**Beam centrifuge for soil models**

**Who and why**
- Geotechnical laboratories that test small soil models of dams, piles and slopes.
- The model must feel full-scale stresses, so it is spun at the end of a beam in a basket that swings out.

**Performance**
- 40 g-tonne: 400 kg at 100 g, 200 kg at 200 g, at the model's centre.
- 1.8 m from spin axis to platform; 345 rpm.
- 45 kW drive on 400 V three-phase.
- Main bearings last 20,000 hours at full speed.

**Model**
- Containers up to 500 mm wide, 700 mm long and 500 mm high, held by M12 screws on a 100 mm grid.
- Models from 100 to 400 kg are balanced without loose weights.
- A model shifts as it consolidates: correct at least 18 kN of unbalance in flight, and signal a stop at 22 kN.

**Services to the model**
- 16 strain-gauge channels and a camera. Their 19-inch instruments (5 U and 3 U) are part of the machine.
- Two oil lines at 20 MPa, four air or water lines at 2 MPa.

**Site**
- Round chamber, 4.4 m inside diameter.
- Eight M30 anchors in the slab on a 1,800 mm circle.
- Roof steelwork 3,750 mm above the floor, available for fixings.
- Machine under 7 tonnes.

**Safety**
- If the model breaks loose at full speed, the rotor stays on its support.

**Business**
- Three machines a year.
- Premium product: reliability and clean data come before price.
- Processes and suppliers are open.

**Design reasoning**

**What the speed does to a kilogram**

345 rpm is 36.1 rad/s, so each metre of radius gives 1,305 m/s². With the model's centre 250 mm above the platform, at 1.55 m, that is 206 g, and 200 kg presses with 405 kN. A flat, dense model sits further out; at 1.72 m the same 200 kg presses with 450 kN, and I design for that. At the platform, each kilogram of basket adds 2.4 kN. I estimate the basket at 250 kg and its pull at 530 kN, so the two pivots carry 980 kN, 490 kN each.

**Letting the pull bypass the bearings**

A second basket opposite the first would balance by symmetry, but needs a matching dummy for each test, and air drag rules it out. A faired basket shows about 0.36 m² to the air at 59 m/s. With a drag coefficient of 0.5 that is 380 N, or 630 Nm. 45 kW at 345 rpm gives 1,250 Nm, so two baskets would take all of it. An unfaired basket, at a coefficient near 1.2, would need about 1,500 Nm. So I use one faired basket and a compact counterweight close to the axis.

Two parallel round arms, 560 mm apart, run from basket to counterweight through the hub. They carry the 980 kN as plain tension, and the hub sees only the difference. A single central beam would stand over the model; two arms leave room between them and give me two cylinders for balancing. At the weakest barrel section, 200 mm outside and 161 mm inside, 490 kN makes 44 MPa before joint preload. Each arm is a fork, a barrel and a tail in 42CrMo4, screwed together, each under a metre long, so an ordinary lathe can turn and bore them.

Conical rings clamp each arm at both hub walls. At about 55 MPa on the arm and friction of 0.1, a ring set holds 130 kN. Losing the model leaves 225 kN per arm; two sets hold 260 kN, and a collar on the barrel backs them up.

**Balancing twice**

At standstill, a block of about 1.1 t travels 447 mm along the threaded tails. That shifts the balance by 1,130 × 0.447 / 1.55 = 326 kg of model, from about 90 to 415 kg. A bronze nut on each arm takes the 490 kN. Its 20 mm trapezoidal thread sees about 16 MPa and cannot run back, since its lead angle is under 2°. Gears join the nuts so that the block stays square, and a 5:1 worm gearbox takes the wrench. The block is two flame-cut slabs that close over the gears; at three a year I avoid a casting pattern for a plain mass.

In flight, a 39 kg piston slides 235 mm either way in each barrel. Less the oil that moves back, the pair counts as 70 kg: 70 × 0.235 × 1,305 = 21.5 kN. At 6 MPa the 140 mm bore gives 92 kN; the worst outward pull on a piston is about 20 kN.

**A support that weighs the unbalance**

The hub turns on a fixed hollow spindle. A rotating shaft in the pedestal would mix drive loads into the measurement. Here the drive shaft inside the spindle carries only torque. A 51240 thrust bearing, bought with a rating of at least 290 kN, takes the 36 kN of rotor: (290/36)³ million turns is 25,000 h. Two roller bearings take the side load.

The spindle stands on a plate held by four waisted bars on a 350 mm circle. 22 kN of unbalance puts 17 kN in the worst bar, 14 MPa on its 40 mm waist, which a full gauge bridge can read. With the model lost, 450 kN acts 277 mm above the middle of the bars: 356 kN in one bar, which makes 283 MPa on the waist, plus about 200 MPa from bending. The studs' 31.6 mm thread reliefs are weaker: the lower ones, drawn up to 400 kN by their nuts so that the joint stays closed, see 510 MPa. The spindle's weakest section sees 160 MPa. Bars, plate and spindle are 42CrMo4, to be ordered quenched and tempered; it then yields at 650 MPa in the 70 mm bars and above 400 MPa in the thicker spindle.

Pedestal and hub are steel sand castings. The cone, its anchor pockets and the boxed hub would each take much welding and stress relief, and the patterns serve for years. They ask for draft, rounds and machined seats.

**Under the basket's path**

The motor lies flat in an arch of the pedestal, driving through an elastic coupling and a 5:1 bevel reducer; four poles on an inverter reach 1,725 rpm. As the basket starts to swing, its corner dips over the terminal box. A drip-proof motor of frame 200M, 436 mm high, leaves 38 mm. A closed motor of this power is a frame larger, so the height is a condition of purchase.

**The basket**

Weight matters most here. The platform is milled from 7050-T7451 plate, 130 mm deep with 16 cells beneath, about 85 kg. The same shape in steel would weigh 152 kg more and add 370 kN at the pivots. Two A-shaped hangers of 50 mm 42CrMo4 have legs 40 mm wide, which carry 124 MPa of direct tension. The swing needs no motor: the basket follows the resultant of gravity and spin on spherical plain bearings. Its 70 mm pins see about 350 MPa in bending, taking the load at the middle of each fork cheek. One bearing locates the basket sideways; the other floats 2 mm each way, so hanger and fork spacings need not match exactly. The fairings are folded and welded from 3 mm aluminium and screwed to steel frames.

**Getting signals and fluids across**

The instruments sit in a rack on the axis, so the 16 bridges reach the logger without crossing a brush, and data leave by an optical joint. Slip rings bring power, fed by cables up a standpipe through the hollow shafts. Rotary joints stand on top; a stay to the roof stops their housings from turning. Spin adds ½ × 1,000 × 1,305 × 1.74² = 2 MPa to water on its way out, so hoses and outlet are rated 5 MPa for air or water and 25 MPa for oil. Most looms and the model's hoses run inside the arm covers; all that go to the basket hang in loops at the pivot, with slack for the swing.

**Building and reaching it**

Pedestal first, then the drive slides in through the arch on adjustable chocks. Spindle, bearings and hub follow, and the drive is aligned to the spindle before it is screwed down. Then come arms, counterweight, basket, arm covers, rack and rotary joints; the doors go on last. The doors reach the bar nuts, the two-part skirt comes off sideways to reach the gauges, and hatches in the slip ring housing and the column reach plugs and unions.

**Check against the brief**

- 40 g-tonne, 345 rpm, 1.8 m: speed and radius met by geometry and gearing, 206 g at 1.55 m; the platform's strength under that load is to be tested.
- 45 kW: installed. Whether it holds full speed depends on real drag: to be tested.
- Bearings, 20,000 h: thrust bearing 25,000 h by estimate. 20,000 h allow 38.9 kN, only 8 % above the estimated 36 kN, so the rotor must be weighed or a higher rating ordered. Roller bearings to be confirmed against the unbalance seen in service.
- Container 500 × 700 × 500 mm: met. The hangers leave 5 mm a side, and the platform has M12 threads on the 100 mm grid. A cross brace 350 mm from the pivot would touch a container of full height and length at rest, so its face stands at 360 mm, and the lower deck's edge 2 mm behind it. Past fork ends bevelled by 60 mm the container would swing with under 1 mm to spare; bevelled by 75 mm, they reach 109 mm from the pivot, and the container's top passes at 115 mm. The bevel leaves 2,760 mm² of each fork cheek beside the pin's bore. The weakest section, square to the pull, has 2,210 mm² on each side of the bore and carries 55 MPa as before.
- 100 to 400 kg: about 90 to 415 kg by estimate, for a model centred at 1.55 m. The heavier pistons asked for below sit 210 mm toward the basket and lower both ends by (121 − 70) × 0.21 / 1.55 = 7 kg. That leaves 8 kg to spare at the top, to be confirmed by weighing. A 400 kg model centred beyond 408 × 1.55 / 400 = 1.58 m needs a heavier block.
- 18 kN in flight: met at 345 rpm, 21.5 kN; missed at lower speeds. A 400 kg model at 100 g turns at 240 rpm, where the pistons correct 10.4 kN. For 18 kN there, the pair must count as 18,000 / (632 × 0.235) = 121 kg instead of 70, so before release the pistons must be made largely of tungsten alloy. That is dear, and at 345 rpm their stroke must be limited, since in full it would shift 37 kN. How the alloy is held in a steel body that carries the seal, and how the controller knows the pistons' place, have still to be worked out; the drawing has the 39 kg steel pistons. The 22 kN signal: to be calibrated.
- Services and instruments: provided; the 8 U opening is full. The logger's front corners see the most, 0.40 × 1,305 / 9.81 = 53 g, which the instruments' specification must still demand.
- Chamber: met. The basket sweeps about 1,960 mm in full flight and 2,040 mm in mid-swing, against 2,200 mm.
- Anchors and roof: met, with eight M30 holes on a 1,800 mm circle and the stay's foot at 3,750 mm.
- Under 7 t: met, about 6.2 t estimated.
- Lost model: spindle, clamps and the bars' waists hold by calculation. The bars' studs aren't shown to: at friction of 0.15 their nuts resist 4 × 400 × 0.15 = 240 kN of the 450 kN sideways, then the studs bear in the crown. Shear and bending in their reliefs must be worked out, or dowels added. I estimate 250 MPa in the spindle plate, still to be verified. The lower roller bearing takes about 280 kN, to be checked against its static rating, and the anchors' grade must be checked too.
- Cost: not costed.

A weak spot I accept: full counterweight travel takes about 435 turns of the wrench. One I guard against: the platform's pin bores may reach 280 MPa at their mouths, 155 MPa of it through the thickness. 7075-T6 resists stress corrosion poorly in that direction, and a crack there at 200 g could throw the soil model, so the plate is overaged 7050-T7451. At this thickness it yields at about 370 MPa in its weakest direction, which the plate's certificate must confirm, and it is proven against stress corrosion up to about 240 MPa. The bores still need a strain test, sound paint and regular crack inspection.

design.py (build123d, millimetres) builds the pieces and their assembly, and ends with product, the parts list, where each made piece names the folder of its shop programs. Its other words: bodies: what moves as one, the first standing still; joins: how the copies of a body hold; joints: a tree, each at 0 in the pose drawn; holds_by: the pair that keeps a setting, or hand, or load; stops: copies that meet at the end of a range; couples: gears, screws, belts and cables; cables: drawn only; order: each copy with the way it comes from, and how far; show: about six seconds of the product at work; stands: false if it is held, hung or bolted down; mounted: what a wall, door or bench holds; carries: the load of its use; yearly: how many are made in a year; spec: the ratings, loads, sizes and flows of such a product; drives: what moves each axis; tools: tool points with their payload; unit: two parts of one bought reducer or screw. Part 1 of 6:

FILE: design.py
"""Beam geotechnical centrifuge, 40 g-tonne: 1.8 m to the platform, 345 rpm, 45 kW."""

import math
from functools import cache

from build123d import *


UP = (Align.CENTER, Align.CENTER, Align.MIN)
DOWN = (Align.CENTER, Align.CENTER, Align.MAX)
CUT = Mode.SUBTRACT


def sin(degrees):
    return math.sin(math.radians(degrees))


def cos(degrees):
    return math.cos(math.radians(degrees))


def tan(degrees):
    return math.tan(math.radians(degrees))


def polar(radius, angle):
    return radius * cos(angle), radius * sin(angle)


def circle_of(count, pcd, start=0):
    return [polar(pcd / 2, start + 360 * k / count) for k in range(count)]


def corners(x, y):
    return [(x, y), (-x, y), (-x, -y), (x, -y)]


# Metric screws: pitch, tap drill and clearance hole
PITCH = {3: 0.5, 4: 0.7, 5: 0.8, 6: 1, 8: 1.25, 10: 1.5, 12: 1.75, 16: 2, 20: 2.5, 24: 3, 30: 3.5}
TAP_DRILL = {3: 2.5, 4: 3.3, 5: 4.2, 6: 5, 8: 6.8, 10: 8.5, 12: 10.2, 16: 14, 20: 17.5, 24: 21}
CLEAR = {3: 3.4, 4: 4.5, 5: 5.5, 6: 6.6, 8: 9, 10: 11, 12: 13.5, 16: 17.5, 20: 22, 24: 26, 30: 33}
LEAD_IN = 1

# Axes
ARM_Z = 1420
ARM_Y = 280
PLATFORM_RADIUS = 1800
PIVOT_X = -1185
PLATFORM_TOP = -(PLATFORM_RADIUS + PIVOT_X)  # below the pivot
BASE_TURN = -11

# Floor ring and pedestal; heights are above the floor, the motor lies along -y
RING_D, RING_BORE, RING_T = 2080, 1560, 25
RIM_R, FOOT_TOP, FOOT_R = 1005, 70, 985
SHOULDER_R, CONE_TOP, SHOULDER_ROUND = 300, 1116, 60
PAD_R, PEDESTAL_TOP = 230, 1120
CONE_WALL, CROWN_T, CROWN_BORE, CROWN_BOSS = 25, 50, 200, (76, 3)
FOOT_BORE, FOOT_CHORD = 1560, 1380
CONE_ANGLE = math.degrees(math.atan2(FOOT_R - SHOULDER_R, CONE_TOP - FOOT_TOP))
ANCHOR_R, ANCHOR_FIT = 900, 30.1
ANCHOR_ANGLES = [22.5 + 45 * k for k in range(8)]
ANCHOR_HOLES = [polar(ANCHOR_R, angle) for angle in ANCHOR_ANGLES]  # eight M30 anchors
POCKET_AT, POCKET_R, POCKET_DRAFT, CAST_ROUND = 920, 85, 3, 10
MOTOR_ARCH_W, MOTOR_ARCH_TOP = 550, 700
DOOR_ARCH_W, DOOR_ARCH_SILL, DOOR_ARCH_TOP = 450, 125, 665

# Doors: u runs round the cone, v up its slope
DOOR_W, DOOR_H, DOOR_T, DOOR_CORNER, DOOR_RIM = 540, 735, 2, 30, 40
DOOR_Z, DOOR_R, DOOR_LIFT = 100, 1150, 3  # rolled to one radius on a raised seat
DOOR_SCREW_HOLE, DOOR_THREAD = 12, 16
DOOR_SCREWS = [(side * u, v) for side in (1, -1) for u, v in ((248, 90), (248, 390), (135, 674))]
MESH_APERTURE, MESH_WIRE, MESH_INSET = 1, 0.5, 3  # fine wire cloth ISO 4783, spot-welded behind the door's rim
MESH_T = 2 * MESH_WIRE

# Drive bed, motor and reducer
# A drip-proof motor gives 45 kW one frame smaller than a closed one. It is 436 high, and the basket passes 38 above it as it starts to swing
SHAFT_Z, MOTOR_FACE, MOTOR_L, FOOT_T = 340, -640, 655, 22
MOTOR_H, MOTOR_FEET, MOTOR_SHOULDER, MOTOR_FEET_W = 200, (318, 267), 133, 386  # IEC 60072 frame 200M
MOTOR_SHAFT_D, MOTOR_SHAFT_L = 60, 140  # its shaft end, with an 18 x 11 key
BED_FRONT, BED_BACK, BED_W, BED_T = -1150, 770, 490, 25
BED_TOP = SHAFT_Z - MOTOR_H
BED_Z = BED_TOP - BED_T
RAIL_W, RAIL_H, RAIL_END_H, RAIL_BELLY, RAIL_THREAD = 60, 70, 20, 660, 36
RAIL_X = (BED_W - RAIL_W) / 2
RAIL_BOLTS = (-900, -725, 735)  # through bed, rail and chock, beside the motor: they are reached with the drive in place
CHOCK = (18, 60, BED_Z - RAIL_END_H - FOOT_TOP)  # set on the raw casting until the reducer runs true to the spindle
RAIL_HOLE = 22  # the bed shifts 3 each way on its screws
MOTOR_BOLTS = (MOTOR_FACE - MOTOR_SHOULDER - MOTOR_FEET[1], MOTOR_FACE - MOTOR_SHOULDER)
REDUCER_BOLTS = (-295, 295)
MOTOR_HOLES, REDUCER_HOLES, RAIL_HOLES = [[(side * x, y) for side in (1, -1) for y in row] for x, row in ((MOTOR_FEET[0] / 2, MOTOR_BOLTS), (RAIL_X, REDUCER_BOLTS), (RAIL_X, RAIL_BOLTS))]
BED_PIN = (10, 40)  # motor and reducer are pinned once they are aligned
MOTOR_PINS, REDUCER_PINS = [(side * 181, sum(MOTOR_BOLTS) / 2 + side * 60) for side in (1, -1)], [(side * 196, side * 220) for side in (1, -1)]
REDUCER_RATIO, REDUCER_NOSE, REDUCER_TOP, STUB_TOP = 5, -355, 525, 670
JAW_D, JAW_HUB_L, JAW_GAP = 135, 75, 35
JAW_Y = MOTOR_FACE + MOTOR_SHAFT_L + JAW_GAP / 2
NOSE_R, GUARD_T, GUARD_Y, GUARD_L, GUARD_SCREW_AT = 95, 2, -300, 346, 20
GUARD_R, GUARD_ANGLES = NOSE_R + 0.1, (125, 235)  # in two halves: the upper comes off to align and inspect the coupling
ENCODER_SCREWS, ENCODER_H = [(100, 0), (-100, 0)], 45
SLEEVE_Z, SLEEVE_L, SLEEVE_D, SLEEVE_SEAT = 590, 170, 150, 80
BOX_Y, BOX_W, BOX_D, BOX_H, BOX_WALL = 500, 280, 180, 90, 4
BOX_SCREWS, LID_SCREWS = corners(112, 60), corners(131, 81)
BOX_HOLE, BOX_HOLE_D = (62, 0), 44
BOX_GLANDS = [(x, 62) for x in range(-105, 106, 35)]
BOX_SOCKET_Y, BOX_SOCKET_Z = 33, 48
BOARD_AT, BOARD_Z, BOARD_W, BOARD_D, BOARD_T = (-35, 0), 14, 120, 90, 1.6
BOARD_HOLES, BOARD_INPUTS, BOARD_INPUT_Y = corners(55, 40), (-36, -12, 12, 36), -36
POWER_AT, POWER_SCREWS = (-175, -520), [(0, 62), (0, -62)]
BED_EARTH, RACK_EARTH, LUG_T, LUG_L = (-150, -340), (270, 90), 1.5, 30  # earth points on bare metal; the rack's by radius and angle

# Standpipe: it leads the stationary cables up through the hollow shafts
PIPE_D, PIPE_WALL, PIPE_TOP, PIPE_SLOT_W, PIPE_SLOT_L = 42.4, 2.6, 1715, 8.2, 20
PIPE_SEAT, PIPE_PLAY = 34, 0.3
PIPE_PAD = (36, 42, 4)  # rubber: it takes up the height's tolerance
PIPE_Z = BED_Z - PIPE_SEAT + PIPE_PAD[2]
PIPE_FOOT_T, PIPE_FOOT_H, PIPE_FOOT_D, PIPE_PIN_Z, PIPE_PIN = 12, 44, 70, -21, (8, 20)
PIPE_FOOT_HOLES = circle_of(4, 90, 45)
PIPE_FOOT_OUTSIDE = [(PIPE_FOOT_D, -PIPE_FOOT_H, 1), (PIPE_FOOT_D, -PIPE_FOOT_T), (110, -PIPE_FOOT_T, 1), (110, 0, 1)]
PIPE_FOOT_INSIDE = [(36, -PIPE_FOOT_H, 1), (36, -PIPE_SEAT), (PIPE_D + PIPE_PLAY, -PIPE_SEAT), (PIPE_D + PIPE_PLAY, 0, 1)]

# Gauged bars, spindle and main bearings
# Each bar is screwed into the plate, and drawn up to 400 kN by its nut under the crown, which is reached through the doors
BAR_HOLES = circle_of(4, 350, 45)
BAR_H, BAR_D, BAR_WAIST, BAR_COLLAR, BAR_FLATS, BAR_STUD, BAR_PITCH = 46, 70, 40, 12, 60, 36, 3
BAR_ENDS, BAR_RELIEF, BAR_HOLE = (-95, 100), (31.6, 7), 36.5
BAR_OUTSIDE = [(BAR_STUD, BAR_ENDS[0], 2), (BAR_STUD, 0), (BAR_D, 0, 0.5), (BAR_D, BAR_H, 0.5), (BAR_STUD, BAR_H), (BAR_STUD, BAR_ENDS[1], 2)]
BAR_GROOVES = [(BAR_RELIEF[0], -BAR_RELIEF[1], 0), (BAR_WAIST, BAR_COLLAR, BAR_H - BAR_COLLAR), (BAR_RELIEF[0], BAR_H, BAR_H + BAR_RELIEF[1])]
SEAT_PLATE_D, SEAT_PLATE_H, SEAT_PLATE_FLOOR, SEAT_PLATE_BORE, SEAT_RIM_H, NECK_D = 430, 75, 36, 130, 50, 396
SEAT_PLATE_Z = PEDESTAL_TOP + BAR_H
SPINDLE_Z = SEAT_PLATE_Z + SEAT_PLATE_FLOOR
SPINDLE_HOLES = circle_of(12, 240)
THRUST = (200, 280, 62)  # thrust ball bearing 51240: rated at 290 kN or more, it lasts 25,000 h under 36 kN at 345 rpm
RADIAL = (150, 225, 35)  # cylindrical roller bearing NU 1030
MAIN_SEAL = (290, 330, 20)  # shaft seal DIN 3760; its lip runs on the spindle's ground foot
REGISTER = (MAIN_SEAL[0] + 0.1, SEAT_PLATE_H - SEAT_PLATE_FLOOR)  # the foot is sunk in the plate
SPINDLE_BORE, SPINDLE_BASE, SPINDLE_H, ABUTMENT, THRUST_SEAT, THRUST_GAP = 100, 62, 388, 165, 20, 1
THRUST_TOP = SPINDLE_BASE + THRUST[2]  # the hub's shoulder alone bears on it, out from 227; the ball track is at 240
LOWER_SEAT, UPPER_SEAT = THRUST_TOP + THRUST_GAP, 326
LOCK_SEAT, LOCK_THREAD = UPPER_SEAT + RADIAL[2], (145, 2)  # locknut KM 29
RADIAL_JOURNAL, THRUST_JOURNAL = RADIAL[0] + 0.03, THRUST[0] + 0.03  # m5 seats
SPINDLE_OUTSIDE = [
    (MAIN_SEAL[0], 0, 1), (MAIN_SEAL[0], SPINDLE_BASE, 3), (THRUST_JOURNAL, SPINDLE_BASE), (THRUST_JOURNAL, SPINDLE_BASE + THRUST_SEAT, 1),
    (ABUTMENT, SPINDLE_BASE + THRUST_SEAT), (ABUTMENT, LOWER_SEAT, 0.5), (RADIAL_JOURNAL, LOWER_SEAT), (RADIAL_JOURNAL, LOCK_SEAT, 1), (LOCK_THREAD[0], LOCK_SEAT), (LOCK_THREAD[0], SPINDLE_H, 1.5)]
SPINDLE_GROOVES = [(141.6, LOCK_SEAT, LOCK_SEAT + 5)]
SPACER_L = UPPER_SEAT - LOWER_SEAT - RADIAL[2]
DAM_D, GREASE_ROOM = 204, 20  # the spacer nearly fills the hub's bore, and keeps the grease at each bearing
SPACER_OUTSIDE = [(ABUTMENT, 0, 0.5), (ABUTMENT, GREASE_ROOM), (DAM_D, GREASE_ROOM, 1), (DAM_D, SPACER_L - GREASE_ROOM, 1), (ABUTMENT, SPACER_L - GREASE_ROOM), (ABUTMENT, SPACER_L, 0.5)]
SPACER_INSIDE = [(RADIAL[0] + 0.3, 0, 1), (RADIAL[0] + 0.3, SPACER_L, 1)]
SKIRT_R, SKIRT_T, SKIRT_Z, SKIRT_H, SKIRT_HOLE = SEAT_PLATE_D / 2 + 0.1, 2, PEDESTAL_TOP + 3, 93, 12
SKIRT_TURNS, SKIRT_ANGLES, SKIRT_GAP = (120, 300), (95, 180, 265), 4  # two halves with gaps between them: they come off sideways, to reach the gauges
# Two sensors on flats of the plate's neck count pockets under the hub; while one faces a pocket the other faces steel
WATCH_ANGLES, WATCH_FLAT, WATCH, WATCH_Z, WATCH_SCREWS, WATCH_WAY = (90, 180), 180, (40, 26, 12), 64, [(13, -4), (-13, -4)], (42, 10)
TARGETS, TARGET = circle_of(10, 2 * WATCH_FLAT + WATCH[2]), (28, 6)

# Hub
HUB_L, HUB_W, HUB_H, HUB_BEVEL, HUB_DRAFT = 460, 890, 350, 65, 1.2
HUB_WALL, HUB_DECK, HUB_CORE, WINDOW_ROUND, HUB_BORE = 90, 35, 315, 20, 208
HUB_TOP = ARM_Z + HUB_H / 2
HUB_SEAT_DEPTH = HUB_TOP - SPINDLE_Z - UPPER_SEAT
RADIAL_SEAT = RADIAL[1] - 0.03  # an M7 seat
THRUST_RECESS, SEAL_ROOM = (THRUST[1] + 1, SPINDLE_Z + THRUST_TOP - ARM_Z + HUB_H / 2), (MAIN_SEAL[0] + 8, 24)
GREASE_LEVELS = [SPINDLE_Z + z - ARM_Z for z in (LOWER_SEAT + RADIAL[2] + GREASE_ROOM / 2, UPPER_SEAT - GREASE_ROOM / 2)]
GREASE_THREAD, GREASE_WAY, GREASE_SEAT = (10, 1), 9, (28, 5)
ARM_BORE, STACK_PCD, STACK_THREAD = 200.1, 410, 21
DRIVE_HOLES, STACK_HOLES = circle_of(8, 260, 22.5), circle_of(8, STACK_PCD, 22.5)
PICKUP_AT, PICKUP_SCREWS = (-175, -345), [(30, 0), (-30, 0)]

# Arm clamps: twelve screws at 45 kN press each pair of conical rings with 55 MPa on the arm.
CLAMP, CLAMP_SCREWS = (200, 224, 38), circle_of(12, 252, 15)
PRESSER_D, PRESSER_T, PRESSER_NOSE, PRESSER_GAP, PRESSER_BORE = 280, 26, 7, 3, (20, 13)
PRESSER_ROOM = (PRESSER_D + 1, PRESSER_T + PRESSER_GAP)
CLAMP_DEPTH = PRESSER_T + PRESSER_NOSE + CLAMP[2]
PRESSER_OUTSIDE = [(CLAMP[1] - 0.3, -PRESSER_T - PRESSER_NOSE, 1), (CLAMP[1] - 0.3, -PRESSER_T), (PRESSER_D, -PRESSER_T, 1), (PRESSER_D, 0, 1)]
PRESSER_INSIDE = [(CLAMP[0] + 0.3, -PRESSER_T - PRESSER_NOSE, 1), (CLAMP[0] + 0.3, 0, 1)]

# Drive shaft and its flange
DRIVE_D, DRIVE_BORE, DRIVE_END = 90, 50, 85
DRIVE_KEY, KEY_DEPTH = (22, 14, 70), 9  # DIN 6885 A
DRIVE_Z = SLEEVE_Z + SLEEVE_L - SLEEVE_SEAT
DRIVE_FLANGE_T, DRIVE_BOSS_H, DRIVE_FLOAT = 20, 80, 6
DRIVE_L = HUB_TOP + DRIVE_BOSS_H - DRIVE_FLOAT - DRIVE_Z
DRIVE_KEYS, DRIVE_SHOULDER = (SLEEVE_SEAT / 2, DRIVE_L - DRIVE_BOSS_H / 2), DRIVE_L - DRIVE_BOSS_H - 1
DRIVE_OUTSIDE = [(DRIVE_END - 0.09, 0, 1), (DRIVE_END - 0.09, SLEEVE_SEAT), (DRIVE_D, SLEEVE_SEAT), (DRIVE_D, DRIVE_SHOULDER), (DRIVE_END - 0.09, DRIVE_SHOULDER), (DRIVE_END - 0.09, DRIVE_L, 1)]
DRIVE_SPIGOT = HUB_SEAT_DEPTH - RADIAL[2]
DRIVE_FLANGE_OUTSIDE = [(RADIAL[1] - 0.15, -DRIVE_SPIGOT, 1), (RADIAL[1] - 0.15, 0), (288, 0, 1), (288, DRIVE_FLANGE_T, 1), (190, DRIVE_FLANGE_T), (190, DRIVE_BOSS_H, 1)]
DRIVE_FLANGE_INSIDE = [(208, -DRIVE_SPIGOT, 1), (208, 0), (DRIVE_END, 0, 1), (DRIVE_END, DRIVE_BOSS_H, 1)]
HUB_KEYWAY = DRIVE_END / 2 + 5.4

# Arms: fork, barrel and tail are screwed together, since the lathe takes 1 m
ARM_D, BARREL_D, CYLINDER_BORE = 210, 199.96, 140
BARREL_X, BARREL_L, COLLAR_L = -703, 988, 20
COLLAR_AT = -HUB_L / 2 - BARREL_X  # the collar stops the arm against the hub's clamp
# Fork and tail are drawn up to 15 kNm, by the pin's bore and by the wrench holes, while the hub's clamps hold the barrel.
# The tail may end at any angle; the barrel is then turned until the fork stands square
SHIM, SHIM_SEAT = (160.5, 190, 3), (190.2, 1)  # under the fork: peeled until the ports point within 5 degrees
JOINT_GAP = SHIM[2] - SHIM_SEAT[1]
JOINT_THREAD, JOINT_THREAD_L, SPIGOT_L, SOCKET_L = (160, 4), 78, 110, 86
PORT_IN, PORT_THREAD, PORT_SEAT = 168, (16, 1.5), (28, 1.5)
MOUTH_D, MOUTH_L, MOUTH_RAMP = 145, 179, 9  # the ports open into this wider bore, so the piston's seal passes them untouched
CORD, GLAND_DEPTH, GLAND_W, SEAL_AT = 5, 4, 6.6, 100
SPIGOT_SEAL, PISTON_SEAL = 135, 130  # bores of the O-rings, which sit stretched by 1.5 %
SPIGOT = [(MOUTH_D - 0.2, SPIGOT_L, 1.5), (MOUTH_D - 0.2, JOINT_THREAD_L), (JOINT_THREAD[0], JOINT_THREAD_L, 3), (JOINT_THREAD[0], 0)]
SPIGOT_GROOVES = [(154, 0, 12), (MOUTH_D - 2 * GLAND_DEPTH, SEAL_AT - GLAND_W / 2, SEAL_AT + GLAND_W / 2)]
BARREL_OUTSIDE = [(BARREL_D, 0, 1.5), (BARREL_D, COLLAR_AT - COLLAR_L), (ARM_D, COLLAR_AT - COLLAR_L, 1), (ARM_D, COLLAR_AT, 0.5), (BARREL_D, COLLAR_AT), (BARREL_D, BARREL_L, 1.5)]
SOCKET = [(JOINT_THREAD[0], SOCKET_L), (MOUTH_D, SOCKET_L, 2), (MOUTH_D, MOUTH_L), (CYLINDER_BORE, MOUTH_L + MOUTH_RAMP)]
BARREL_INSIDE = [(SHIM_SEAT[0], 0), SHIM_SEAT, (JOINT_THREAD[0], SHIM_SEAT[1], 1), *SOCKET, *[(d, BARREL_L - z, *c) for d, z, *c in SOCKET[::-1]], (JOINT_THREAD[0], BARREL_L, 1)]
SOCKET_RELIEF = (161, SOCKET_L - 12, SOCKET_L)
PISTON_L, PISTON_D, PISTON_END, PISTON_END_L = 380, 139.4, 130, 100
PISTON_TIP, SPIGOT_RECESS = 110, (114, 40)  # at each stop the piston's tip lies in the spigot, with oil all round it
PISTON_STROKE = (BARREL_L + JOINT_GAP - PISTON_L) / 2 - SPIGOT_L + SPIGOT_RECESS[1]
BAND, BAND_T, BAND_AT = (134.8, 25), 2.5, 55
PISTON_NOSE = (50, 2)  # at the stop it lets the oil reach the face
PISTON_FACE = PISTON_L / 2 - PISTON_NOSE[1]
PISTON_SHOULDER = PISTON_FACE - SPIGOT_RECESS[1]
PISTON_HALF = [(PISTON_D, PISTON_L / 2 - PISTON_END_L, 1), (PISTON_END, PISTON_L / 2 - PISTON_END_L), (PISTON_END, PISTON_SHOULDER, 2),
               (PISTON_TIP, PISTON_SHOULDER), (PISTON_TIP, PISTON_FACE, 2), (PISTON_NOSE[0], PISTON_FACE), (PISTON_NOSE[0], PISTON_L / 2, 0.5)]
PISTON_OUTSIDE = [(d, -z, *c) for d, z, *c in PISTON_HALF[::-1]] + PISTON_HALF
BACKUP = (CYLINDER_BORE - 2 * GLAND_DEPTH, CYLINDER_BORE, 1.5)  # a back-up ring on each side of the seal keeps it out of the gap
PISTON_GROOVES = [(BAND[0], z - BAND[1] / 2, z + BAND[1] / 2) for z in (-BAND_AT, BAND_AT)] + [(BACKUP[0], -GLAND_W / 2 - BACKUP[2], GLAND_W / 2 + BACKUP[2])]
PISTON_X = BARREL_X + (BARREL_L - JOINT_GAP) / 2
BRACE_X, BRACE_T, BRACE_R, BRACE_FLAT = -825, 30, 143, 130  # at rest, the longest model hangs 10 clear of the brace
FORK_END, FORK_NECK, FORK_FACE = -105, BRACE_X - PIVOT_X, BARREL_X - JOINT_GAP - PIVOT_X
SLOT_W, SLOT_ROOT, FORK_FLAT, FORK_FLAT_END, FORK_BEVEL = 78, 190, 85, 70, 75  # the tallest model swings past the bevel
SLOT_FLARE = (4, 12)  # it leads the hanger in
FORK_OUTSIDE = [(ARM_D, FORK_END, 8), (ARM_D, FORK_NECK, 1), (BARREL_D, FORK_NECK), (BARREL_D, FORK_FACE, 1.5)] + [(d, FORK_FACE + z, *c) for d, z, *c in SPIGOT[::-1]]
FORK_GROOVES = [(d, FORK_FACE + a, FORK_FACE + b) for d, a, b in SPIGOT_GROOVES]
TAIL_X, TAIL_L, TAIL_PILOT = BARREL_X + BARREL_L, 865, (80, 12)
LEAD, FLANK, THREAD_PITCH_D, THREAD_ROOT, NUT_MINOR, NUT_MAJOR, THREAD_PLAY = 20, 15, 200, 188, 190, 212, 0.6  # Tr 210 x 20
TAIL_OUTSIDE = [(d, -z, *c) for d, z, *c in SPIGOT] + [(ARM_D, 0, 5), (ARM_D, TAIL_L, 5), (TAIL_PILOT[0] - 0.1, TAIL_L), (TAIL_PILOT[0] - 0.1, TAIL_L + TAIL_PILOT[1], 1)]
TAIL_GROOVES = [(d, -b, -a) for d, a, b in SPIGOT_GROOVES]
WRENCH_HOLES, WRENCH_HOLE = circle_of(4, 140, 45), (20, 25)
END_X, END_T, END_R, END_BORE, END_THREAD = TAIL_X + TAIL_L, 50, 148, (33, 21), 45  # one screw in the middle of each tail
POST_L, STOP_HEAD, STOP_SEAT = 80, 15, (46, 2)
POST_OUTSIDE, POST_THREAD = [(50, 0, 2), (50, POST_L, 1)], 45  # a plastic buffer: it gives by the nuts' play, so that the nuts bear the counterweight in flight

# Arm covers: the side plates step in toward the basket
COVER_H, COVER_T, COVER_FROM, COVER_TO = 235, 3, 180, -1085
COVER_STEP, COVER_RAMP, COVER_STEPS, COVER_BEND, COVER_HOLE = 5, 30, (-234, -475, -780), 4, 7
COVER_Y = [HUB_W / 2 - COVER_STEP * k for k in range(4)]
DECK_T, DECK_BEND, DECK_FROM, DECK_BAY = 4, 5, -233, (-1000, 345)
DECK_HEADROOM = (BRACE_X + 2, 260)  # over the platform the bay runs on to the brace, so that the tallest model hangs free
TAB_L, TAB_SCREW, TAB_RELIEF = 25, 11, 6
CLINCH_HOLE = 8.7  # for a self-clinching nut M6
DECK_TABS = [(-322, -468), (-512, -773), (-846, COVER_TO)]
TAB_SCREWS = [(-345, -445), (-542, -642, -743), (-875, -965, -1060)]
EDGE_Z = COVER_H / 2 - DECK_T - DECK_BEND - TAB_SCREW
HUB_COVER_SCREWS = [(x, z) for x in (-185, 160) for z in (EDGE_Z, -EDGE_Z)]
DECK_BRACE_SCREWS = [(BRACE_X + BRACE_T / 2, y) for y in (-130, 0, 130)]
DECK_WAYS, DECK_WAY_D, DECK_NOTCH = [(-285, -125), (-285, 125)], 44, (-310, 385)
DECK_EYES, LOWER_EYE = [(-765, -400), (-345, -400), (-380, -400)], (-345, -400)
CLIP_X, CLIP_Y = (-580, -630, -680), -360  # three clips hold the actuators' loom on the upper deck
CLIP_D, CLIP_W, CLIP_T, CLIP_REACH = 18, 15, 1.6, 21  # over the lining, width, both ears, and from loom to screw
COMB_X, COMB_ROWS = (-335, -428, -730, -865, -947, -1030), (50, -10)
COMB_T, COMB_DEPTH, COMB_SPAN, COMB_WAYS, COMB_WAY, COMB_THREAD = 15, 26, (-82, 82), (-28, 8, 32, 68), 12.8, 16  # the ways squeeze the looms
AIR_D, AIR_WAY, COMB_AIR, GRIP_AIR = 8, (33, 7.8), -58, 31  # the four hoses for air and water lie side by side in one flat way
METER_AT, METER_SCREWS = (-145, 62), [(22, 0), (-22, 0)]
BRACE_WEB = COVER_H - 2 * DECK_T

# Basket; heights are from the pivot. At 345 rpm a model of 41 g-tonne presses with 450 kN, and the pivots carry 490 kN each:
# 190 MPa in the hangers' legs, 350 MPa in the pivot pins and 300 in the connector pins; 280 MPa at the mouths of the platform's bores, 155 of it through the plate
PIN_D, PIN_PLAY = 70, 0.03
PIVOT_BEARING = (80, 120, 55, 45)  # spherical plain bearing GE 80
PIN_OUTSIDE = [(PIN_D - PIN_PLAY, -FORK_FLAT + 1, 3), (PIN_D - PIN_PLAY, FORK_FLAT, 1)]
PIN_HOLES, KEEPER_HOLES = [(18, 0), (-18, 0)], corners(44, 44)
KEEPER_W, KEEPER_T = 112, 12
# A collared spacer is pressed into each side of a ball, and the pin slides through both. The near pair fills its slot and
# locates the basket; the far pair floats, so that the hangers' spacing needn't match that of the forks
COLLAR_D, COLLAR_PLAY, COLLAR_FLOAT, COLLAR_NECK = 90, 0.15, 2, (PIVOT_BEARING[0] + 0.03, 27)
PIN_WAY = PIN_D + 0.06
HANGER_T, EYE_R, LEG_W, LEG_SPLAY, EYE_BELOW = 50, 120, 40, 10, -150
HANGER_FOOT, HANGER_FOOT_TOP, HANGER_ROUND, HANGER_LIP = 270, -600, 35, 110
HANGER_SLOT = (260, 60)  # it lightens the foot
TIE_AT, TIE_LUG, TIE_ROUND = (250, -295), 36, 15  # the lugs that hold the fairing frames' uprights
PIVOT_SEAT = PIVOT_BEARING[1] - 0.03  # an M7 seat
PIVOT_SEAT_DEPTH = (HANGER_T + PIVOT_BEARING[3]) / 2
RETAINER_T, RETAINER_THREAD, RETAINER_SPIGOT, RETAINER_HOLES = 5, 15, PIVOT_SEAT_DEPTH - PIVOT_BEARING[3], circle_of(4, 140, 45)
RETAINER_OUTSIDE = [(PIVOT_BEARING[1] - 0.2, -RETAINER_SPIGOT, 0.5), (PIVOT_BEARING[1] - 0.2, 0), (156, 0, 0.5), (156, RETAINER_T, 1)]
RETAINER_INSIDE = [(HANGER_LIP, -RETAINER_SPIGOT, 0.5), (HANGER_LIP, RETAINER_T, 0.5)]
PLATFORM_L, PLATFORM_T = 710, 130
PLATFORM_W = 2 * ARM_Y + HANGER_T
PLATFORM_BOTTOM = PLATFORM_TOP - PLATFORM_T
RECESS_L, RECESS_ROUND, CELL_DEPTH, CELL_ROUND = 570, 12, 92, 16
CELL_ROWS = (-183, -61, 61, 183)
CELLS = [(x, y, w, 105) for y in CELL_ROWS for x, w in ((-295, 90), (-80, 140), (80, 140), (295, 90))]
SCALLOP = (12, 70)  # depth and width of the arches under the end walls, one at each row of cells
PAYLOAD_HOLES = [(x, y) for x in range(-300, 301, 100) for y in range(-200, 201, 100)]  # M12 grid of 100
STUD_X, STUD_Z, STUD_D, STUD_SEAT, STUD_HEAD, STUD_THREAD = 200, -680, 60, 92, 6, 38
STUD_HEAD_D = 68  # the fairing frames hang on these heads
STUD_OUTSIDE = [(STUD_D - 0.04, -HANGER_T - STUD_SEAT + 2, 3), (STUD_D - 0.04, 0), (STUD_HEAD_D, 0), (STUD_HEAD_D, STUD_HEAD, 0.5)]
FRAME_SCREWS, FRAME_THREAD = [(side * 312, z) for side in (1, -1) for z in (-645, -700)], 24
FOOT_TIE_AT = (100, -632)  # screws into the hanger's foot hold the frame's tab against the outlet's overhang
FRAME_TIES = [(side * x, z) for x, z in (TIE_AT, FOOT_TIE_AT) for side in (1, -1)]

# Fairings: X along the arm, Y up from the pivot, Z out from the hanger
FAIRING_T, FAIRING_BEND, FAIRING_HOLE, FAIRING_GAP, WELD_GAP = 3, 6, 8.5, 1, 0.45
FAIRING_TOP, FAIRING_BOTTOM, FAIRING_HALF = -172, -748, 262
FAIRING_SPLAY, FAIRING_TAPER, FAIRING_FALL, BELLY_ANGLE = 10, 11, 3, 18
TAIL_KNEE, TAIL_RAKE, NOSE_R_OUT, NOSE_CHIN = 335, 11, 330, 102  # Z of the knee and of the start of the roll
FAIRING_NOTCH, FAIRING_LIP = (72, 90), 24  # the top is cut back for the hoses, and its edge turned down
RIB_T, RIB_SNIPE, TAIL_RIB, NOSE_RIB = 5, 8, (190, 55), (250, 50)  # how far along the belly, and how high
TAIL_WINDOW = [(-232, 196), (-602, 244)]  # height and half width of its top and bottom edge
NOSE_WINDOW = [(-375, 205), (-600, 235)]
WINDOW_CORNER = 10
FRAME_T, FRAME_BEND, FRAME_FLANGE, FRAME_STRIP, FRAME_TOP, FRAME_KNEE = 6, 10, 32, 55, -262, -705
SIDE_SCREWS, BELLY_SCREWS, BELLY_FLANGE = 7, (-192, -64, 64, 192), 250
FRAME_TAB, FRAME_STRUT = (115, -505), ((140, -625), (265, -445), 24)
GRIP_Y, GRIP_X, GRIP_PITCH, GRIP_SCREW_X, GRIP, FRAME_EAR = -340, 145, 20, 59, (134, 24, 12), (75, 36)  # the cables' clamp and its ear on the frame
GRIP_WAYS = [GRIP_PITCH * k for k in range(-2, 3)]
CAMERA_AT, CAMERA_SCREWS, CAMERA_HOLE = (-70, -555), [(0, 32), (0, -32)], 30
OUTLET_AT, OUTLET_SCREWS = (35, -555), [(62, 0), (-62, 0)]

# Counterweight; x is across the arms, y up, z along them from the seam
WEIGHT_X, BLOCK_T, BLOCK_W, BLOCK_H = 615, 190, 960, 510
BLOCK_FLANK, BLOCK_SHOULDER = 400, 180  # each end is a basket arch: a bowed flank between two round shoulders
BLOCK_ROUND, BLOCK_EDGE = 10, 5  # the back's edge is rounded, the seam's chamfered
WEIGHT_RANGE = (HUB_L / 2 - STOP_SEAT[1] + STOP_HEAD + BLOCK_T - WEIGHT_X, END_X - POST_L - BLOCK_T - WEIGHT_X)
# Its travel balances 90 to 415 kg at the basket's centre; a lighter model is made up with dummy plates
MODULE, NUT_TEETH, PINION_TEETH, GEAR_W, BACKLASH, WORM_RATIO = 4, 70, 18, 50, 0.3, 5
ROOT_ROUND = {NUT_TEETH: 1.5, PINION_TEETH: 2.1}
GEAR_ROOM, GEAR_POCKET_R, PINION_POCKET_R = 26, 148, 44
PINION_ANGLE = 180 + 11 * 360 / NUT_TEETH
PINION_AT = (-ARM_Y + polar(MODULE * (NUT_TEETH + PINION_TEETH) / 2, PINION_ANGLE)[0], polar(MODULE * (NUT_TEETH + PINION_TEETH) / 2, PINION_ANGLE)[1])
NUT_L, NUT_SEAT_D, BLOCK_BORE = 120, 250, 230
NUT_SEAT_DEPTH = NUT_L / 2 + 0.1
GEAR_TIP = MODULE * (NUT_TEETH + 2)
NUT_OUTSIDE = [(NUT_SEAT_D - 0.4, -NUT_L / 2, 1), (NUT_SEAT_D - 0.4, -GEAR_W / 2), (GEAR_TIP, -GEAR_W / 2), (GEAR_TIP, GEAR_W / 2), (NUT_SEAT_D - 0.4, GEAR_W / 2), (NUT_SEAT_D - 0.4, NUT_L / 2, 1)]
NUT_MOUTH = 12  # countersunk past the thread's root, so that its first turn leaves no feather edge
NUT_INSIDE = [(NUT_MINOR, -NUT_L / 2, NUT_MOUTH), (NUT_MINOR, NUT_L / 2, NUT_MOUTH)]
GUIDE_D, GUIDE_L = 244, 60
GUIDE_SCREWS = [(x, side * (GUIDE_D / 2 + 8)) for x in (-ARM_Y, ARM_Y) for side in (1, -1)]  # their washers overlap the bushes
GUIDE_OUTSIDE = [(GUIDE_D + 0.09, 0, 1), (GUIDE_D + 0.09, GUIDE_L, 0.5)]
GUIDE_INSIDE = [(ARM_D + 0.25, 0, 2), (ARM_D + 0.25, GUIDE_L, 2)]
IDLER_BUSH, PINION_BUSH = (40, 50, 50), (25, 32, 30)  # sintered bushes
IDLER_W = 2 * GEAR_ROOM - 0.4
IDLER_OUTSIDE = [(80, -IDLER_W / 2), (80, -GEAR_W / 2), (GEAR_TIP, -GEAR_W / 2), (GEAR_TIP, GEAR_W / 2), (80, GEAR_W / 2), (80, IDLER_W / 2)]
IDLER_INSIDE = [(IDLER_BUSH[1], -IDLER_W / 2, 0.5), (IDLER_BUSH[1], IDLER_W / 2, 0.5)]
AXLE_DEPTH = 66
AXLE_OUTSIDE = [(IDLER_BUSH[0] - 0.05, 0.5 - AXLE_DEPTH, 1.5), (IDLER_BUSH[0] - 0.05, AXLE_DEPTH - 0.5, 1.5)]
PINION_D, PINION_WAY, PINION_KEY, PINION_KEY_DEPTH = PINION_BUSH[0], 26, (8, 7, 45), 4  # DIN 6885 A
PINION_JOURNAL = PINION_D - 0.06
WORM_BOX_T, WORM_CENTRES, WORM_THREAD, WORM_SCREWS = 65, 50, 20, corners(42, 24)
PINION_KEY_AT = BLOCK_T + WORM_BOX_T / 2
PINION_OUTSIDE = [(PINION_JOURNAL, -GEAR_ROOM - PINION_BUSH[2] + 1, 1), (PINION_JOURNAL, -IDLER_W / 2), (MODULE * (PINION_TEETH + 2), -IDLER_W / 2), (MODULE * (PINION_TEETH + 2), IDLER_W / 2),
                  (PINION_JOURNAL, IDLER_W / 2), (PINION_JOURNAL, BLOCK_T + WORM_BOX_T - 5, 1)]
TIE_Y, TIE_PITCH, TIE_BORE = 195, 150, (33, 60)
TIE_HOLES = corners(TIE_PITCH / 2, TIE_Y) + corners(1.5 * TIE_PITCH, TIE_Y)
DOWELS, DOWEL = [(side * TIE_PITCH, side * TIE_Y) for side in (1, -1)], (20, 60)
DOWEL_FIT, DOWEL_SLOT, DOWEL_DEPTH = 0.04, 24, DOWEL[1] / 2 + 1  # tight in the inner block; free in the outer, which takes the second in a slot
LIFT_EYE_Y = 265

# Slip ring housing, rack, valve column and rotary joints
TUBE_D, TUBE_T, TUBE_SEAM, FLANGE_T = 372, 6, 1, 15
FOOT_FLANGE, HEAD_FLANGE, HEAD_PCD = (440, 340), (TUBE_D, 290), 325
HEAD_HOLES = circle_of(8, HEAD_PCD, 22.5)
# Each flange is faced and bored after welding; it lies in a machined seat, centred by its bore and clocked by a pin
PILOT, PILOT_PLAY, STACK_PIN, STACK_PIN_HOLE = 3, 0.3, (8, 16), 8.5
FOOT_SEAT, HEAD_SEAT = [(outside + 4, bore - PILOT_PLAY) for outside, bore in (FOOT_FLANGE, HEAD_FLANGE)]
FOOT_PIN, HEAD_PIN = [(0, STACK_PCD / 2)], [(0, HEAD_PCD / 2)]
HATCH_WAY, HATCH_LAP, HATCH_T, HATCH_ROUND, HATCH_SCREW_IN = (220, 104), 24, 2, 20, 11  # at the back, for plugs, valves and unions
HOUSING_HATCHES, COLUMN_HATCHES = (1778,), (2490, 2870)
SOCKET_ANGLES, UPPER, LOWER, SOCKET_THREAD = range(15, 360, 30), 1682, 1642, (25, 1.5)
SOCKET_PLATE, SOCKET_HOLE = (70, 76), 25.5
# What each hole takes, by angle and height; those toward the counterweight are blanked, so that no loom lies in its way
SIGNAL_SOCKETS, SPARE_SOCKETS = [(315, UPPER), (315, LOWER), (285, UPPER), (255, UPPER)], [(285, LOWER), (255, LOWER)]
ACTUATOR_SOCKET, METER_SOCKET, PICKUP_SOCKET, CAMERA_SOCKET = (225, UPPER), (195, UPPER), (195, LOWER), (75, UPPER)
RING_SOCKETS = [ACTUATOR_SOCKET, METER_SOCKET, PICKUP_SOCKET, *SPARE_SOCKETS]
ARM_SOCKETS = [*SIGNAL_SOCKETS, *RING_SOCKETS, CAMERA_SOCKET]
HOSE_SOCKETS = [(angle, z) for angle in (105, 135, 165) for z in (UPPER, LOWER)]
BLANKED = [(angle, z) for angle in SOCKET_ANGLES for z in (UPPER, LOWER) if (angle, z) not in ARM_SOCKETS + HOSE_SOCKETS]
SLIP_Z, SLIP_D, SLIP_H, SLIP_FLANGE_T, SLIP_HOLES = HUB_TOP + DRIVE_BOSS_H, 140, 220, 12, circle_of(4, 168, 30)
OPTIC_HOLES = circle_of(3, 100, 90)
RACK_Z, RACK_W, RACK_H, RACK_D, RACK_TUBE, RACK_TUBE_WALL, RACK_TUBE_R = 2132, 680, 550, 600, 60, 4, 6
CASE_W, CASE_H = RACK_W - 2 * RACK_TUBE, RACK_H - 2 * RACK_TUBE
CASE_T, PANEL_T = 15, 6
CASE_D = RACK_D - 2 * PANEL_T
CASE_Z, CASE_TOP = RACK_Z - CASE_H / 2, RACK_Z + CASE_H / 2
U, RACK_PANEL, RACK_OPENING, RACK_HOLES_X = 44.45, 482.6, 451, 232.5  # IEC 60297, 19 inch
LOGGER_AT, CONTROL_AT = 1.5 * U, -2.5 * U
LOGGER_SCREWS, CONTROL_SCREWS = [corners(RACK_HOLES_X, inner) + corners(RACK_HOLES_X, outer) for inner, outer in ((28.6, 73), (15.9, U))]
PANEL_HOLES = [(x, y + LOGGER_AT) for x, y in LOGGER_SCREWS] + [(x, y + CONTROL_AT) for x, y in CONTROL_SCREWS]
FASCIA_T, PANEL_HOLE = 3, 7
BLANK_T = 12  # the rear panel's mass balances the instruments
FLOOR_BORE, FLOOR_WAYS, FLOOR_WAY_D = 270, corners(246, 120), 30
ROOF_WAY, MANIFOLD_Y, MANIFOLD, MANIFOLD_SCREWS = (0, 122, 180, 56), -25, (200, 100, 70), corners(88, 38)
VALVE_X, VALVE_SCREWS = 40, [(-15.5, -20.25), (-16.25, 20.25), (16.25, 20.25), (15.5, -20.25)]  # ISO 4401-03
HOUSING_H = CASE_Z - HUB_TOP - 2 * FLANGE_T
CAP_Z, CAP_BORE, CAP_HOLES = 2980, 125, circle_of(4, 156, 45)
COLUMN_H = CAP_Z - CASE_TOP - 2 * FLANGE_T
BLEED_Z, BLEED_THREAD = (2530, 2620), (12, 1.5)
SWIVEL_D, SWIVEL_PAD, OIL_Z, OIL_H, FLUID_Z, FLUID_H = 130, 70, 3058, 164, 3268, 380
OIL_FLANGE_T, VENT_TOP, ROOF_Z = 20, 3730, 3750
SWIVEL_ANGLES = [-22.5 + 45 * k for k in range(8)]  # under the oil joint's shaft: two ports for the model's oil, four for air or water, two for balancing
SWIVEL_PORTS = [polar(48, angle) for angle in SWIVEL_ANGLES]
# The two shafts meet in a flange: each of the six passages has an O-ring, two dowels clock and drive it,
# and a tie screw up the middle holds it shut with 60 kN against 6 kN of pressure
PASSAGES, PASSAGE_D, PASSAGE_SEAL, PASSAGE_SEAT = [polar(24, angle) for angle in SWIVEL_ANGLES[:6]], 6, (8, 2), (12, 1.5)
SWIVEL_FLANGE, SWIVEL_DOWELS, SWIVEL_DOWEL, SWIVEL_TIE_L, SWIVEL_TIE_IN = (108, 12), [polar(42, angle) for angle in (90, 240)], (8, 16), 240, 24
# The stay only keeps the stators from turning: each floats on one pin in a soft bush, free to follow the rotor
STAY_W, STAY_T, STAY_BEND, STAY_FROM, STAY_FOOT, STAY_GAP = 80, 12, 18, 3100, 110, 14
STAY_TO = ROOF_Z - STAY_T - STAY_BEND
STAY_SCREWS, STAY_ROOF_AT, STAY_PIN, STAY_BUSH_D = (3140, 3460), (45, 90), (16, 40), 44


def contour(points):
    """Corners (diameter, z) or (diameter, z, chamfer) of a closed half section, as points (radius, z)."""
    out = []
    for k, (d, z, *edge) in enumerate(points):
        here = Vector(d / 2, z)
        neighbours = [Vector(p[0] / 2, p[1]) for p in (points[k - 1], points[(k + 1) % len(points)])]
        out += [here + (n - here).normalized() * edge[0] for n in neighbours] if edge else [here]
    return [(p.X, p.Y) for p in out]


def bore_of(outside, d=0):
    return [(d, outside[0][1]), (d, outside[-1][1])]


def half_section(outside, inside=None, grooves=()):
    """The sketch that a turned piece is revolved from. Both lists run toward +z."""
    with BuildSketch(Plane.XZ) as sketch:
        Polygon(*contour(outside + (inside or bore_of(outside))[::-1]), align=None)
        for d, low, high in grooves:
            with Locations((d / 2, low)):
                Rectangle(60, high - low, align=Align.MIN, mode=CUT)
    return sketch.sketch


def facing(point, normal):
    return Location(Plane(origin=point, z_dir=normal))


def on_top(points, z, at=(0, 0)):
    return [Pos(at[0] + x, at[1] + y, z) for x, y in points]


def underneath(points, z, at=(0, 0)):
    return [Pos(at[0] + x, at[1] + y, z) * Rot(180, 0, 0) for x, y in points]


def radially(angles, radius, z):
    return [Rot(0, 0, angle) * Pos(radius, 0, z) * Rot(0, 90, 0) for angle in angles]


def drill(places, d, depth, above=0):
    """Holes into a face; each place has its z pointing out of the metal."""
    with Locations(*[place * Pos(0, 0, above) for place in places]):
        Cylinder(d / 2, depth + above, align=DOWN, mode=CUT)


def tap_depths(d, depth=None):
    """How deep a blind hole is threaded, and how deep it is drilled."""
    return depth or 2 * d, (depth or 2 * d) + 3 * PITCH[d]


def tap(places, d, depth=None, above=0):
    thread, core = tap_depths(d, depth)
    drill(places, d, thread, above)
    drill(places, TAP_DRILL[d], core)


def seat(places, d, depth):
    """A bore with its lead-in."""
    drill(places, d, depth)
    with Locations(*places):
        Cone(d / 2 - LEAD_IN, d / 2 + LEAD_IN, 2 * LEAD_IN, align=DOWN, mode=CUT)


def flange_seat(place, outside, pilot):
    """The ring in which a flange lies; what stands within it is the flange's pilot."""
    with Locations(place):
        add(revolve(half_section([(outside, -PILOT), (outside, 1)], [(pilot, -PILOT), (pilot, -0.5), (pilot - 3, 1)]), mode=Mode.PRIVATE), mode=CUT)


def keyway(plane, key, depth):
    with BuildSketch(plane) as sketch:
        SlotOverall(key[2], key[0])
    extrude(sketch.sketch, -depth, mode=CUT)


def fold_plane(a, b):
    """Across a fold from a to b; the sheet lies to its left, and x points out of the sheet's edge."""
    along = (Vector(*b) - Vector(*a)).normalized()
    return Plane(origin=(*a, 0), x_dir=(along.Y, -along.X, 0), z_dir=-along)


def flange(a, b, angle, length, t, r):
    """Folds a flange up from the edge a to b of a sheet that lies on z = 0."""
    with BuildSketch(fold_plane(a, b)) as sketch:
        with BuildLine():
            arc = JernArc((0, t / 2), (1, 0), r + t / 2, angle)
            PolarLine(arc @ 1, length, angle)
        trace(line_width=t)
    extrude(sketch.sketch, -math.dist(a, b))


def on_flange(a, b, angle, t, r, along, up):
    """A place on the outer face of that flange."""
    plane = fold_plane(a, b)
    point = Vector((r + t) * sin(angle) + up * cos(angle), (r + t) * (1 - cos(angle)) + up * sin(angle), -along)
    return facing(plane.from_local_coords(point), plane.x_dir * sin(angle) - plane.y_dir * cos(angle))


def arch(width, sill, top, plane):
    with BuildSketch(plane) as sketch:
        with BuildLine():
            spring = top - width / 2
            Polyline((-width / 2, spring), (-width / 2, sill), (width / 2, sill), (width / 2, spring))
            ThreePointArc((width / 2, spring), (0, top), (-width / 2, spring))
        make_face()
    return sketch.sketch

def tooth_gaps(teeth, z):
    """The gaps of an involute wheel, 20 degrees; a tooth stands on +x."""
    pitch_r = MODULE * teeth / 2
    base_r, root_r, tip_r = pitch_r * cos(20), pitch_r - 1.25 * MODULE, pitch_r + MODULE + 0.5
    involute = lambda r: math.degrees(math.tan(math.acos(base_r / r)) - math.acos(base_r / r))
    half_gap = lambda r: math.degrees((math.pi * MODULE / 2 + BACKLASH / 2) / (2 * pitch_r)) + involute(r) - involute(pitch_r)
    start = max(base_r, root_r)
    side = [polar(r, half_gap(r)) for r in (start + (tip_r - start) * (k / 5) ** 1.5 for k in range(6))]
    with BuildSketch() as gap:
        with BuildLine():
            Spline(*side)
            if start > root_r:
                Line(side[0], polar(root_r, half_gap(start)))
            mirror(about=Plane.XZ)
            Line(side[-1], (side[-1][0], -side[-1][1]))
            Line(polar(root_r, half_gap(start)), polar(root_r, -half_gap(start)))
        make_face()
        fillet(gap.vertices().group_by(Axis.X)[0], ROOT_ROUND[teeth])
    with BuildSketch(Plane.XY.offset(z)) as sketch:
        with PolarLocations(0, teeth, 180 / teeth):
            add(gap.sketch)
    return sketch.sketch


def groove_width(d, inside):
    """Of the trapezoidal thread's groove at a diameter, in the tail or (inside) in the nut."""
    return LEAD / 2 + (THREAD_PLAY + (THREAD_PITCH_D - d) * tan(FLANK) if inside else (d - THREAD_PITCH_D) * tan(FLANK))


def half_turn(inside):
    """Half a turn of that groove, starting on +x at z = 0."""
    small, large = (NUT_MINOR - 2, NUT_MAJOR) if inside else (THREAD_ROOT, ARM_D + 2)
    with BuildPart() as turn:
        with BuildSketch(Plane.XZ):
            Polygon(*[(d / 2, side * groove_width(d, inside) / 2) for d, side in ((small, -1), (large, -1), (large, 1), (small, 1))], align=None)
        with BuildLine():
            Helix(LEAD, LEAD / 2, small / 2)
        sweep(is_frenet=True)
    return turn.part


def half_turns(start, length):
    return [Pos(0, 0, start + k * LEAD / 2) * Rot(0, 0, 180 * k) for k in range(-2, 2 * math.ceil(length / LEAD) + 2)]


# Base


def floor_ring_outline():
    with BuildSketch() as sketch:
        Circle(RING_D / 2)
        Circle(RING_BORE / 2, mode=CUT)
        with Locations(*ANCHOR_HOLES):
            Circle(ANCHOR_FIT / 2, mode=CUT)
    return sketch.sketch


def make_floor_ring():
    with BuildPart() as part:
        extrude(floor_ring_outline(), RING_T)
    return part.part


def cone_r(z):
    return FOOT_R - (z - FOOT_TOP) * tan(CONE_ANGLE)


DOOR_NORMAL = Vector(cos(CONE_ANGLE), 0, sin(CONE_ANGLE))
DOOR = Location(Plane(origin=Vector(cone_r(DOOR_Z), 0, DOOR_Z) + DOOR_NORMAL * DOOR_LIFT, x_dir=(0, 1, 0), z_dir=DOOR_NORMAL))
DOORS = [DOOR, Rot(0, 0, 180) * DOOR]
DOOR_NEUTRAL = DOOR_R + MESH_T + DOOR_T / 2


def on_door(u, v):
    """A place on the door's seat."""
    return Pos(0, v, -DOOR_R) * Rot(0, math.degrees(u / DOOR_NEUTRAL), 0) * Pos(0, 0, DOOR_R)


DOOR_SEAT_HOLES = [door * on_door(u, v) for door in DOORS for u, v in DOOR_SCREWS]
CROWN_BOSSES = underneath(BAR_HOLES, PEDESTAL_TOP - CROWN_T)


def crown_bosses(stock=0):
    """Left out of the hollow under the crown; they are ground flat for the bars' nuts."""
    with Locations(*CROWN_BOSSES):
        Cone(CROWN_BOSS[0] / 2 + CROWN_BOSS[1], CROWN_BOSS[0] / 2 - stock, CROWN_BOSS[1] + stock, align=UP, mode=CUT)


def bolt_pocket(wall):
    """The scoop for an anchor nut or, with the wall, the boss behind it."""
    with BuildPart() as part:
        with Locations((0, 0, RING_T if wall else FOOT_TOP)):
            Cone(POCKET_R + wall, POCKET_R + wall + 500 * tan(POCKET_DRAFT), 500, align=UP)
        fillet(part.edges().sort_by(Axis.Z)[0], CAST_ROUND)
    return part.part


def blended(opening):
    """An opening on the cone's -y side, with the round that blends its edge."""
    low, skin = -150, 0.2
    cone = Solid.make_cone(cone_r(low) + skin, cone_r(CONE_TOP) + skin, CONE_TOP - low, Plane((0, 0, low), (0, 1, 0)))
    with BuildPart() as rest:
        add(cone)
        add(opening, mode=CUT)
        flank = rest.faces().sort_by(SortBy.AREA)[-1]
        fillet(flank.edges().filter_by(lambda edge: low + 1 < edge.center().Z < CONE_TOP - 1 and edge.center().Y < 0), CAST_ROUND)
    return split(cone - rest.part, Plane.XY.offset(FOOT_TOP), mode=Mode.PRIVATE)


@cache
def pedestal_body():
    with BuildPart() as door_seat:
        spring = DOOR_Z + (DOOR_H - DOOR_W / 2) * cos(CONE_ANGLE) - 18
        half, top = DOOR_W / 2 + 4, DOOR_Z + (DOOR_H + 10) * cos(CONE_ANGLE)
        with BuildSketch(Plane.YZ.offset(400)):
            with BuildLine():
                Polyline((-half, spring), (-half - 12, FOOT_TOP - 5), (half + 12, FOOT_TOP - 5), (half, spring))
                EllipticalCenterArc((0, spring), half, top - spring, start_angle=0, arc_size=180)
            make_face()
        extrude(amount=700)
        with Locations(DOOR * Pos(0, 400, -DOOR_R)):
            Cylinder(DOOR_R, 1400, rotation=(90, 0, 0), mode=Mode.INTERSECT)
    with BuildPart() as part:
        with BuildSketch(Plane.XZ) as sketch:
            Polygon((0, RING_T), (RIM_R, RING_T), (RIM_R - 1, FOOT_TOP), (FOOT_R, FOOT_TOP), (SHOULDER_R, CONE_TOP), (PAD_R + 4, CONE_TOP), (PAD_R, PEDESTAL_TOP), (0, PEDESTAL_TOP), align=None)
            fillet(sketch.vertices().sort_by_distance((SHOULDER_R, CONE_TOP, 0))[0], SHOULDER_ROUND)
            fillet(sketch.vertices().sort_by_distance((RIM_R, FOOT_TOP, 0))[0], 6)
        revolve()
        with PolarLocations(0, 2):
            add(door_seat.part)
        with Locations(*[polar(POCKET_AT, angle) for angle in ANCHOR_ANGLES]):
            add(bolt_pocket(0), mode=CUT)
    return part.part


def foot_opening():
    with BuildSketch() as sketch:
        Circle(FOOT_BORE / 2)
        Rectangle(FOOT_BORE + 2, FOOT_CHORD, mode=Mode.INTERSECT)
    return sketch.sketch


@cache
def pedestal_room():
    """The hollow of the cone, with the openings in foot and crown."""
    inset, roof = CONE_WALL / cos(CONE_ANGLE), PEDESTAL_TOP - CROWN_T
    with BuildPart() as part:
        with BuildSketch(Plane.XZ) as sketch:
            Polygon((0, FOOT_TOP), (FOOT_R - inset, FOOT_TOP), (cone_r(roof) - inset, roof), (0, roof), align=None)
            fillet(sketch.vertices().filter_by(lambda v: v.X > 1), 2 * CAST_ROUND)
        revolve()
        with Locations(*[polar(POCKET_AT, angle) for angle in ANCHOR_ANGLES]):
            add(bolt_pocket(CONE_WALL), mode=CUT)
        extrude(Pos(0, 0, RING_T) * foot_opening(), FOOT_TOP - RING_T)
        with Locations((0, 0, roof)):
            Cylinder(CROWN_BORE / 2, CROWN_T, align=UP)
        crown_bosses()
    return part.part


@cache
def pedestal_arches():
    motor_arch = blended(extrude(arch(MOTOR_ARCH_W, -200, MOTOR_ARCH_TOP, Plane.XZ), 2 * RIM_R, mode=Mode.PRIVATE))
    with BuildPart() as part:
        add(motor_arch)
        extrude(arch(DOOR_ARCH_W, DOOR_ARCH_SILL, DOOR_ARCH_TOP, Plane.YZ), RIM_R + 10, both=True)
    return part.part


def make_pedestal():
    with BuildPart() as part:
        add(pedestal_body())
        add(pedestal_room(), mode=CUT)
        add(pedestal_arches(), mode=CUT)
        drill(on_top(ANCHOR_HOLES, FOOT_TOP), CLEAR[30], FOOT_TOP - RING_T)
        drill(on_top(RAIL_HOLES, FOOT_TOP), 16, FOOT_TOP - RING_T)
        drill(on_top(BAR_HOLES, PEDESTAL_TOP), BAR_HOLE, CROWN_T + CROWN_BOSS[1])
        tap(DOOR_SEAT_HOLES, 10, DOOR_THREAD, above=1)
    return part.part


def door_outline(inset=0):
    with BuildSketch() as sketch:
        add(arch(DOOR_W - 2 * inset, inset, DOOR_H - inset, Plane.XY))
        fillet(sketch.vertices().group_by(Axis.Y)[0], max(DOOR_CORNER - inset, DOOR_CORNER / 3))
    return sketch.sketch


def door_prism(inset):
    """The door's outline, drawn in by so much, carried square through the rolled sheet."""
    def rolled_outline(radius):
        seen = lambda p: Vector(radius * math.tan(p.X / DOOR_NEUTRAL), p.Y, radius - DOOR_R)
        return Wire([Edge.make_spline([seen(edge @ (k / 12)) for k in range(13)]) for edge in door_outline(inset).wire().order_edges()])

    return Solid.make_loft([rolled_outline(DOOR_R - 50), rolled_outline(DOOR_R + 10)], ruled=True)


def door_sheet(inset, radius, t):
    with BuildPart() as part:
        with BuildSketch(Plane.XZ):
            with Locations((0, -DOOR_R)):
                Circle(radius + t)
                Circle(radius, mode=CUT)
        extrude(amount=DOOR_H + 10, both=True)
        add(door_prism(inset), mode=Mode.INTERSECT)
        drill([on_door(u, v) for u, v in DOOR_SCREWS], DOOR_SCREW_HOLE, 1, above=MESH_T + DOOR_T + 1)
    return part.part


def make_door():
    with BuildPart() as part:
        add(door_sheet(0, DOOR_R + MESH_T, DOOR_T))
        add(door_prism(DOOR_RIM), mode=CUT)
    return part.part


def make_door_mesh():
    return door_sheet(MESH_INSET, DOOR_R, MESH_T)


RAIL_ENDS = [(BED_FRONT, -RAIL_BELLY), (RAIL_BELLY, BED_BACK)]
RAIL_WAYS, RAIL_TAPS = [on_top([(0, y) for y in row], RAIL_H) for row in (RAIL_BOLTS, REDUCER_BOLTS)]


def make_bed_rail():
    with BuildPart() as part:
        with Locations((0, (BED_FRONT + BED_BACK) / 2)):
            Box(RAIL_W, BED_BACK - BED_FRONT, RAIL_H, align=UP)
        for start, end in RAIL_ENDS:
            with Locations((0, (start + end) / 2)):
                Box(RAIL_W, end - start, RAIL_H - RAIL_END_H, align=UP, mode=CUT)
        drill(RAIL_WAYS, RAIL_HOLE, RAIL_END_H)
        tap(RAIL_TAPS, 16, RAIL_THREAD)
    return part.part


BED_TAPS = on_top(BOX_SCREWS, BED_T, (0, BOX_Y)) + on_top(POWER_SCREWS, BED_T, POWER_AT) + on_top([BED_EARTH], BED_T)


def bed_plate_blank():
    with BuildSketch() as sketch:
        with Locations((0, (BED_FRONT + BED_BACK) / 2)):
            RectangleRounded(BED_W, BED_BACK - BED_FRONT, 15)
        Circle(PIPE_D / 2 + 2, mode=CUT)
        with Locations((BOX_HOLE[0], BOX_Y + BOX_HOLE[1])):
            Circle(BOX_HOLE_D / 2, mode=CUT)
    return sketch.sketch


def make_bed_plate():
    with BuildPart() as part:
        extrude(bed_plate_blank(), BED_T)
        drill(on_top(RAIL_HOLES, BED_T), RAIL_HOLE, BED_T)
        drill(on_top(REDUCER_HOLES, BED_T), CLEAR[16], BED_T)
        drill(on_top(MOTOR_HOLES, BED_T), 16, BED_T)
        tap(underneath(PIPE_FOOT_HOLES, 0), 8)
        tap(BED_TAPS, 6)
        drill(on_top(MOTOR_PINS + REDUCER_PINS, BED_T), BED_PIN[0], BED_PIN[1] - FOOT_T)
    return part.part


PIPE_PIN_HOLE = radially([-90], PIPE_FOOT_D / 2, PIPE_PIN_Z)
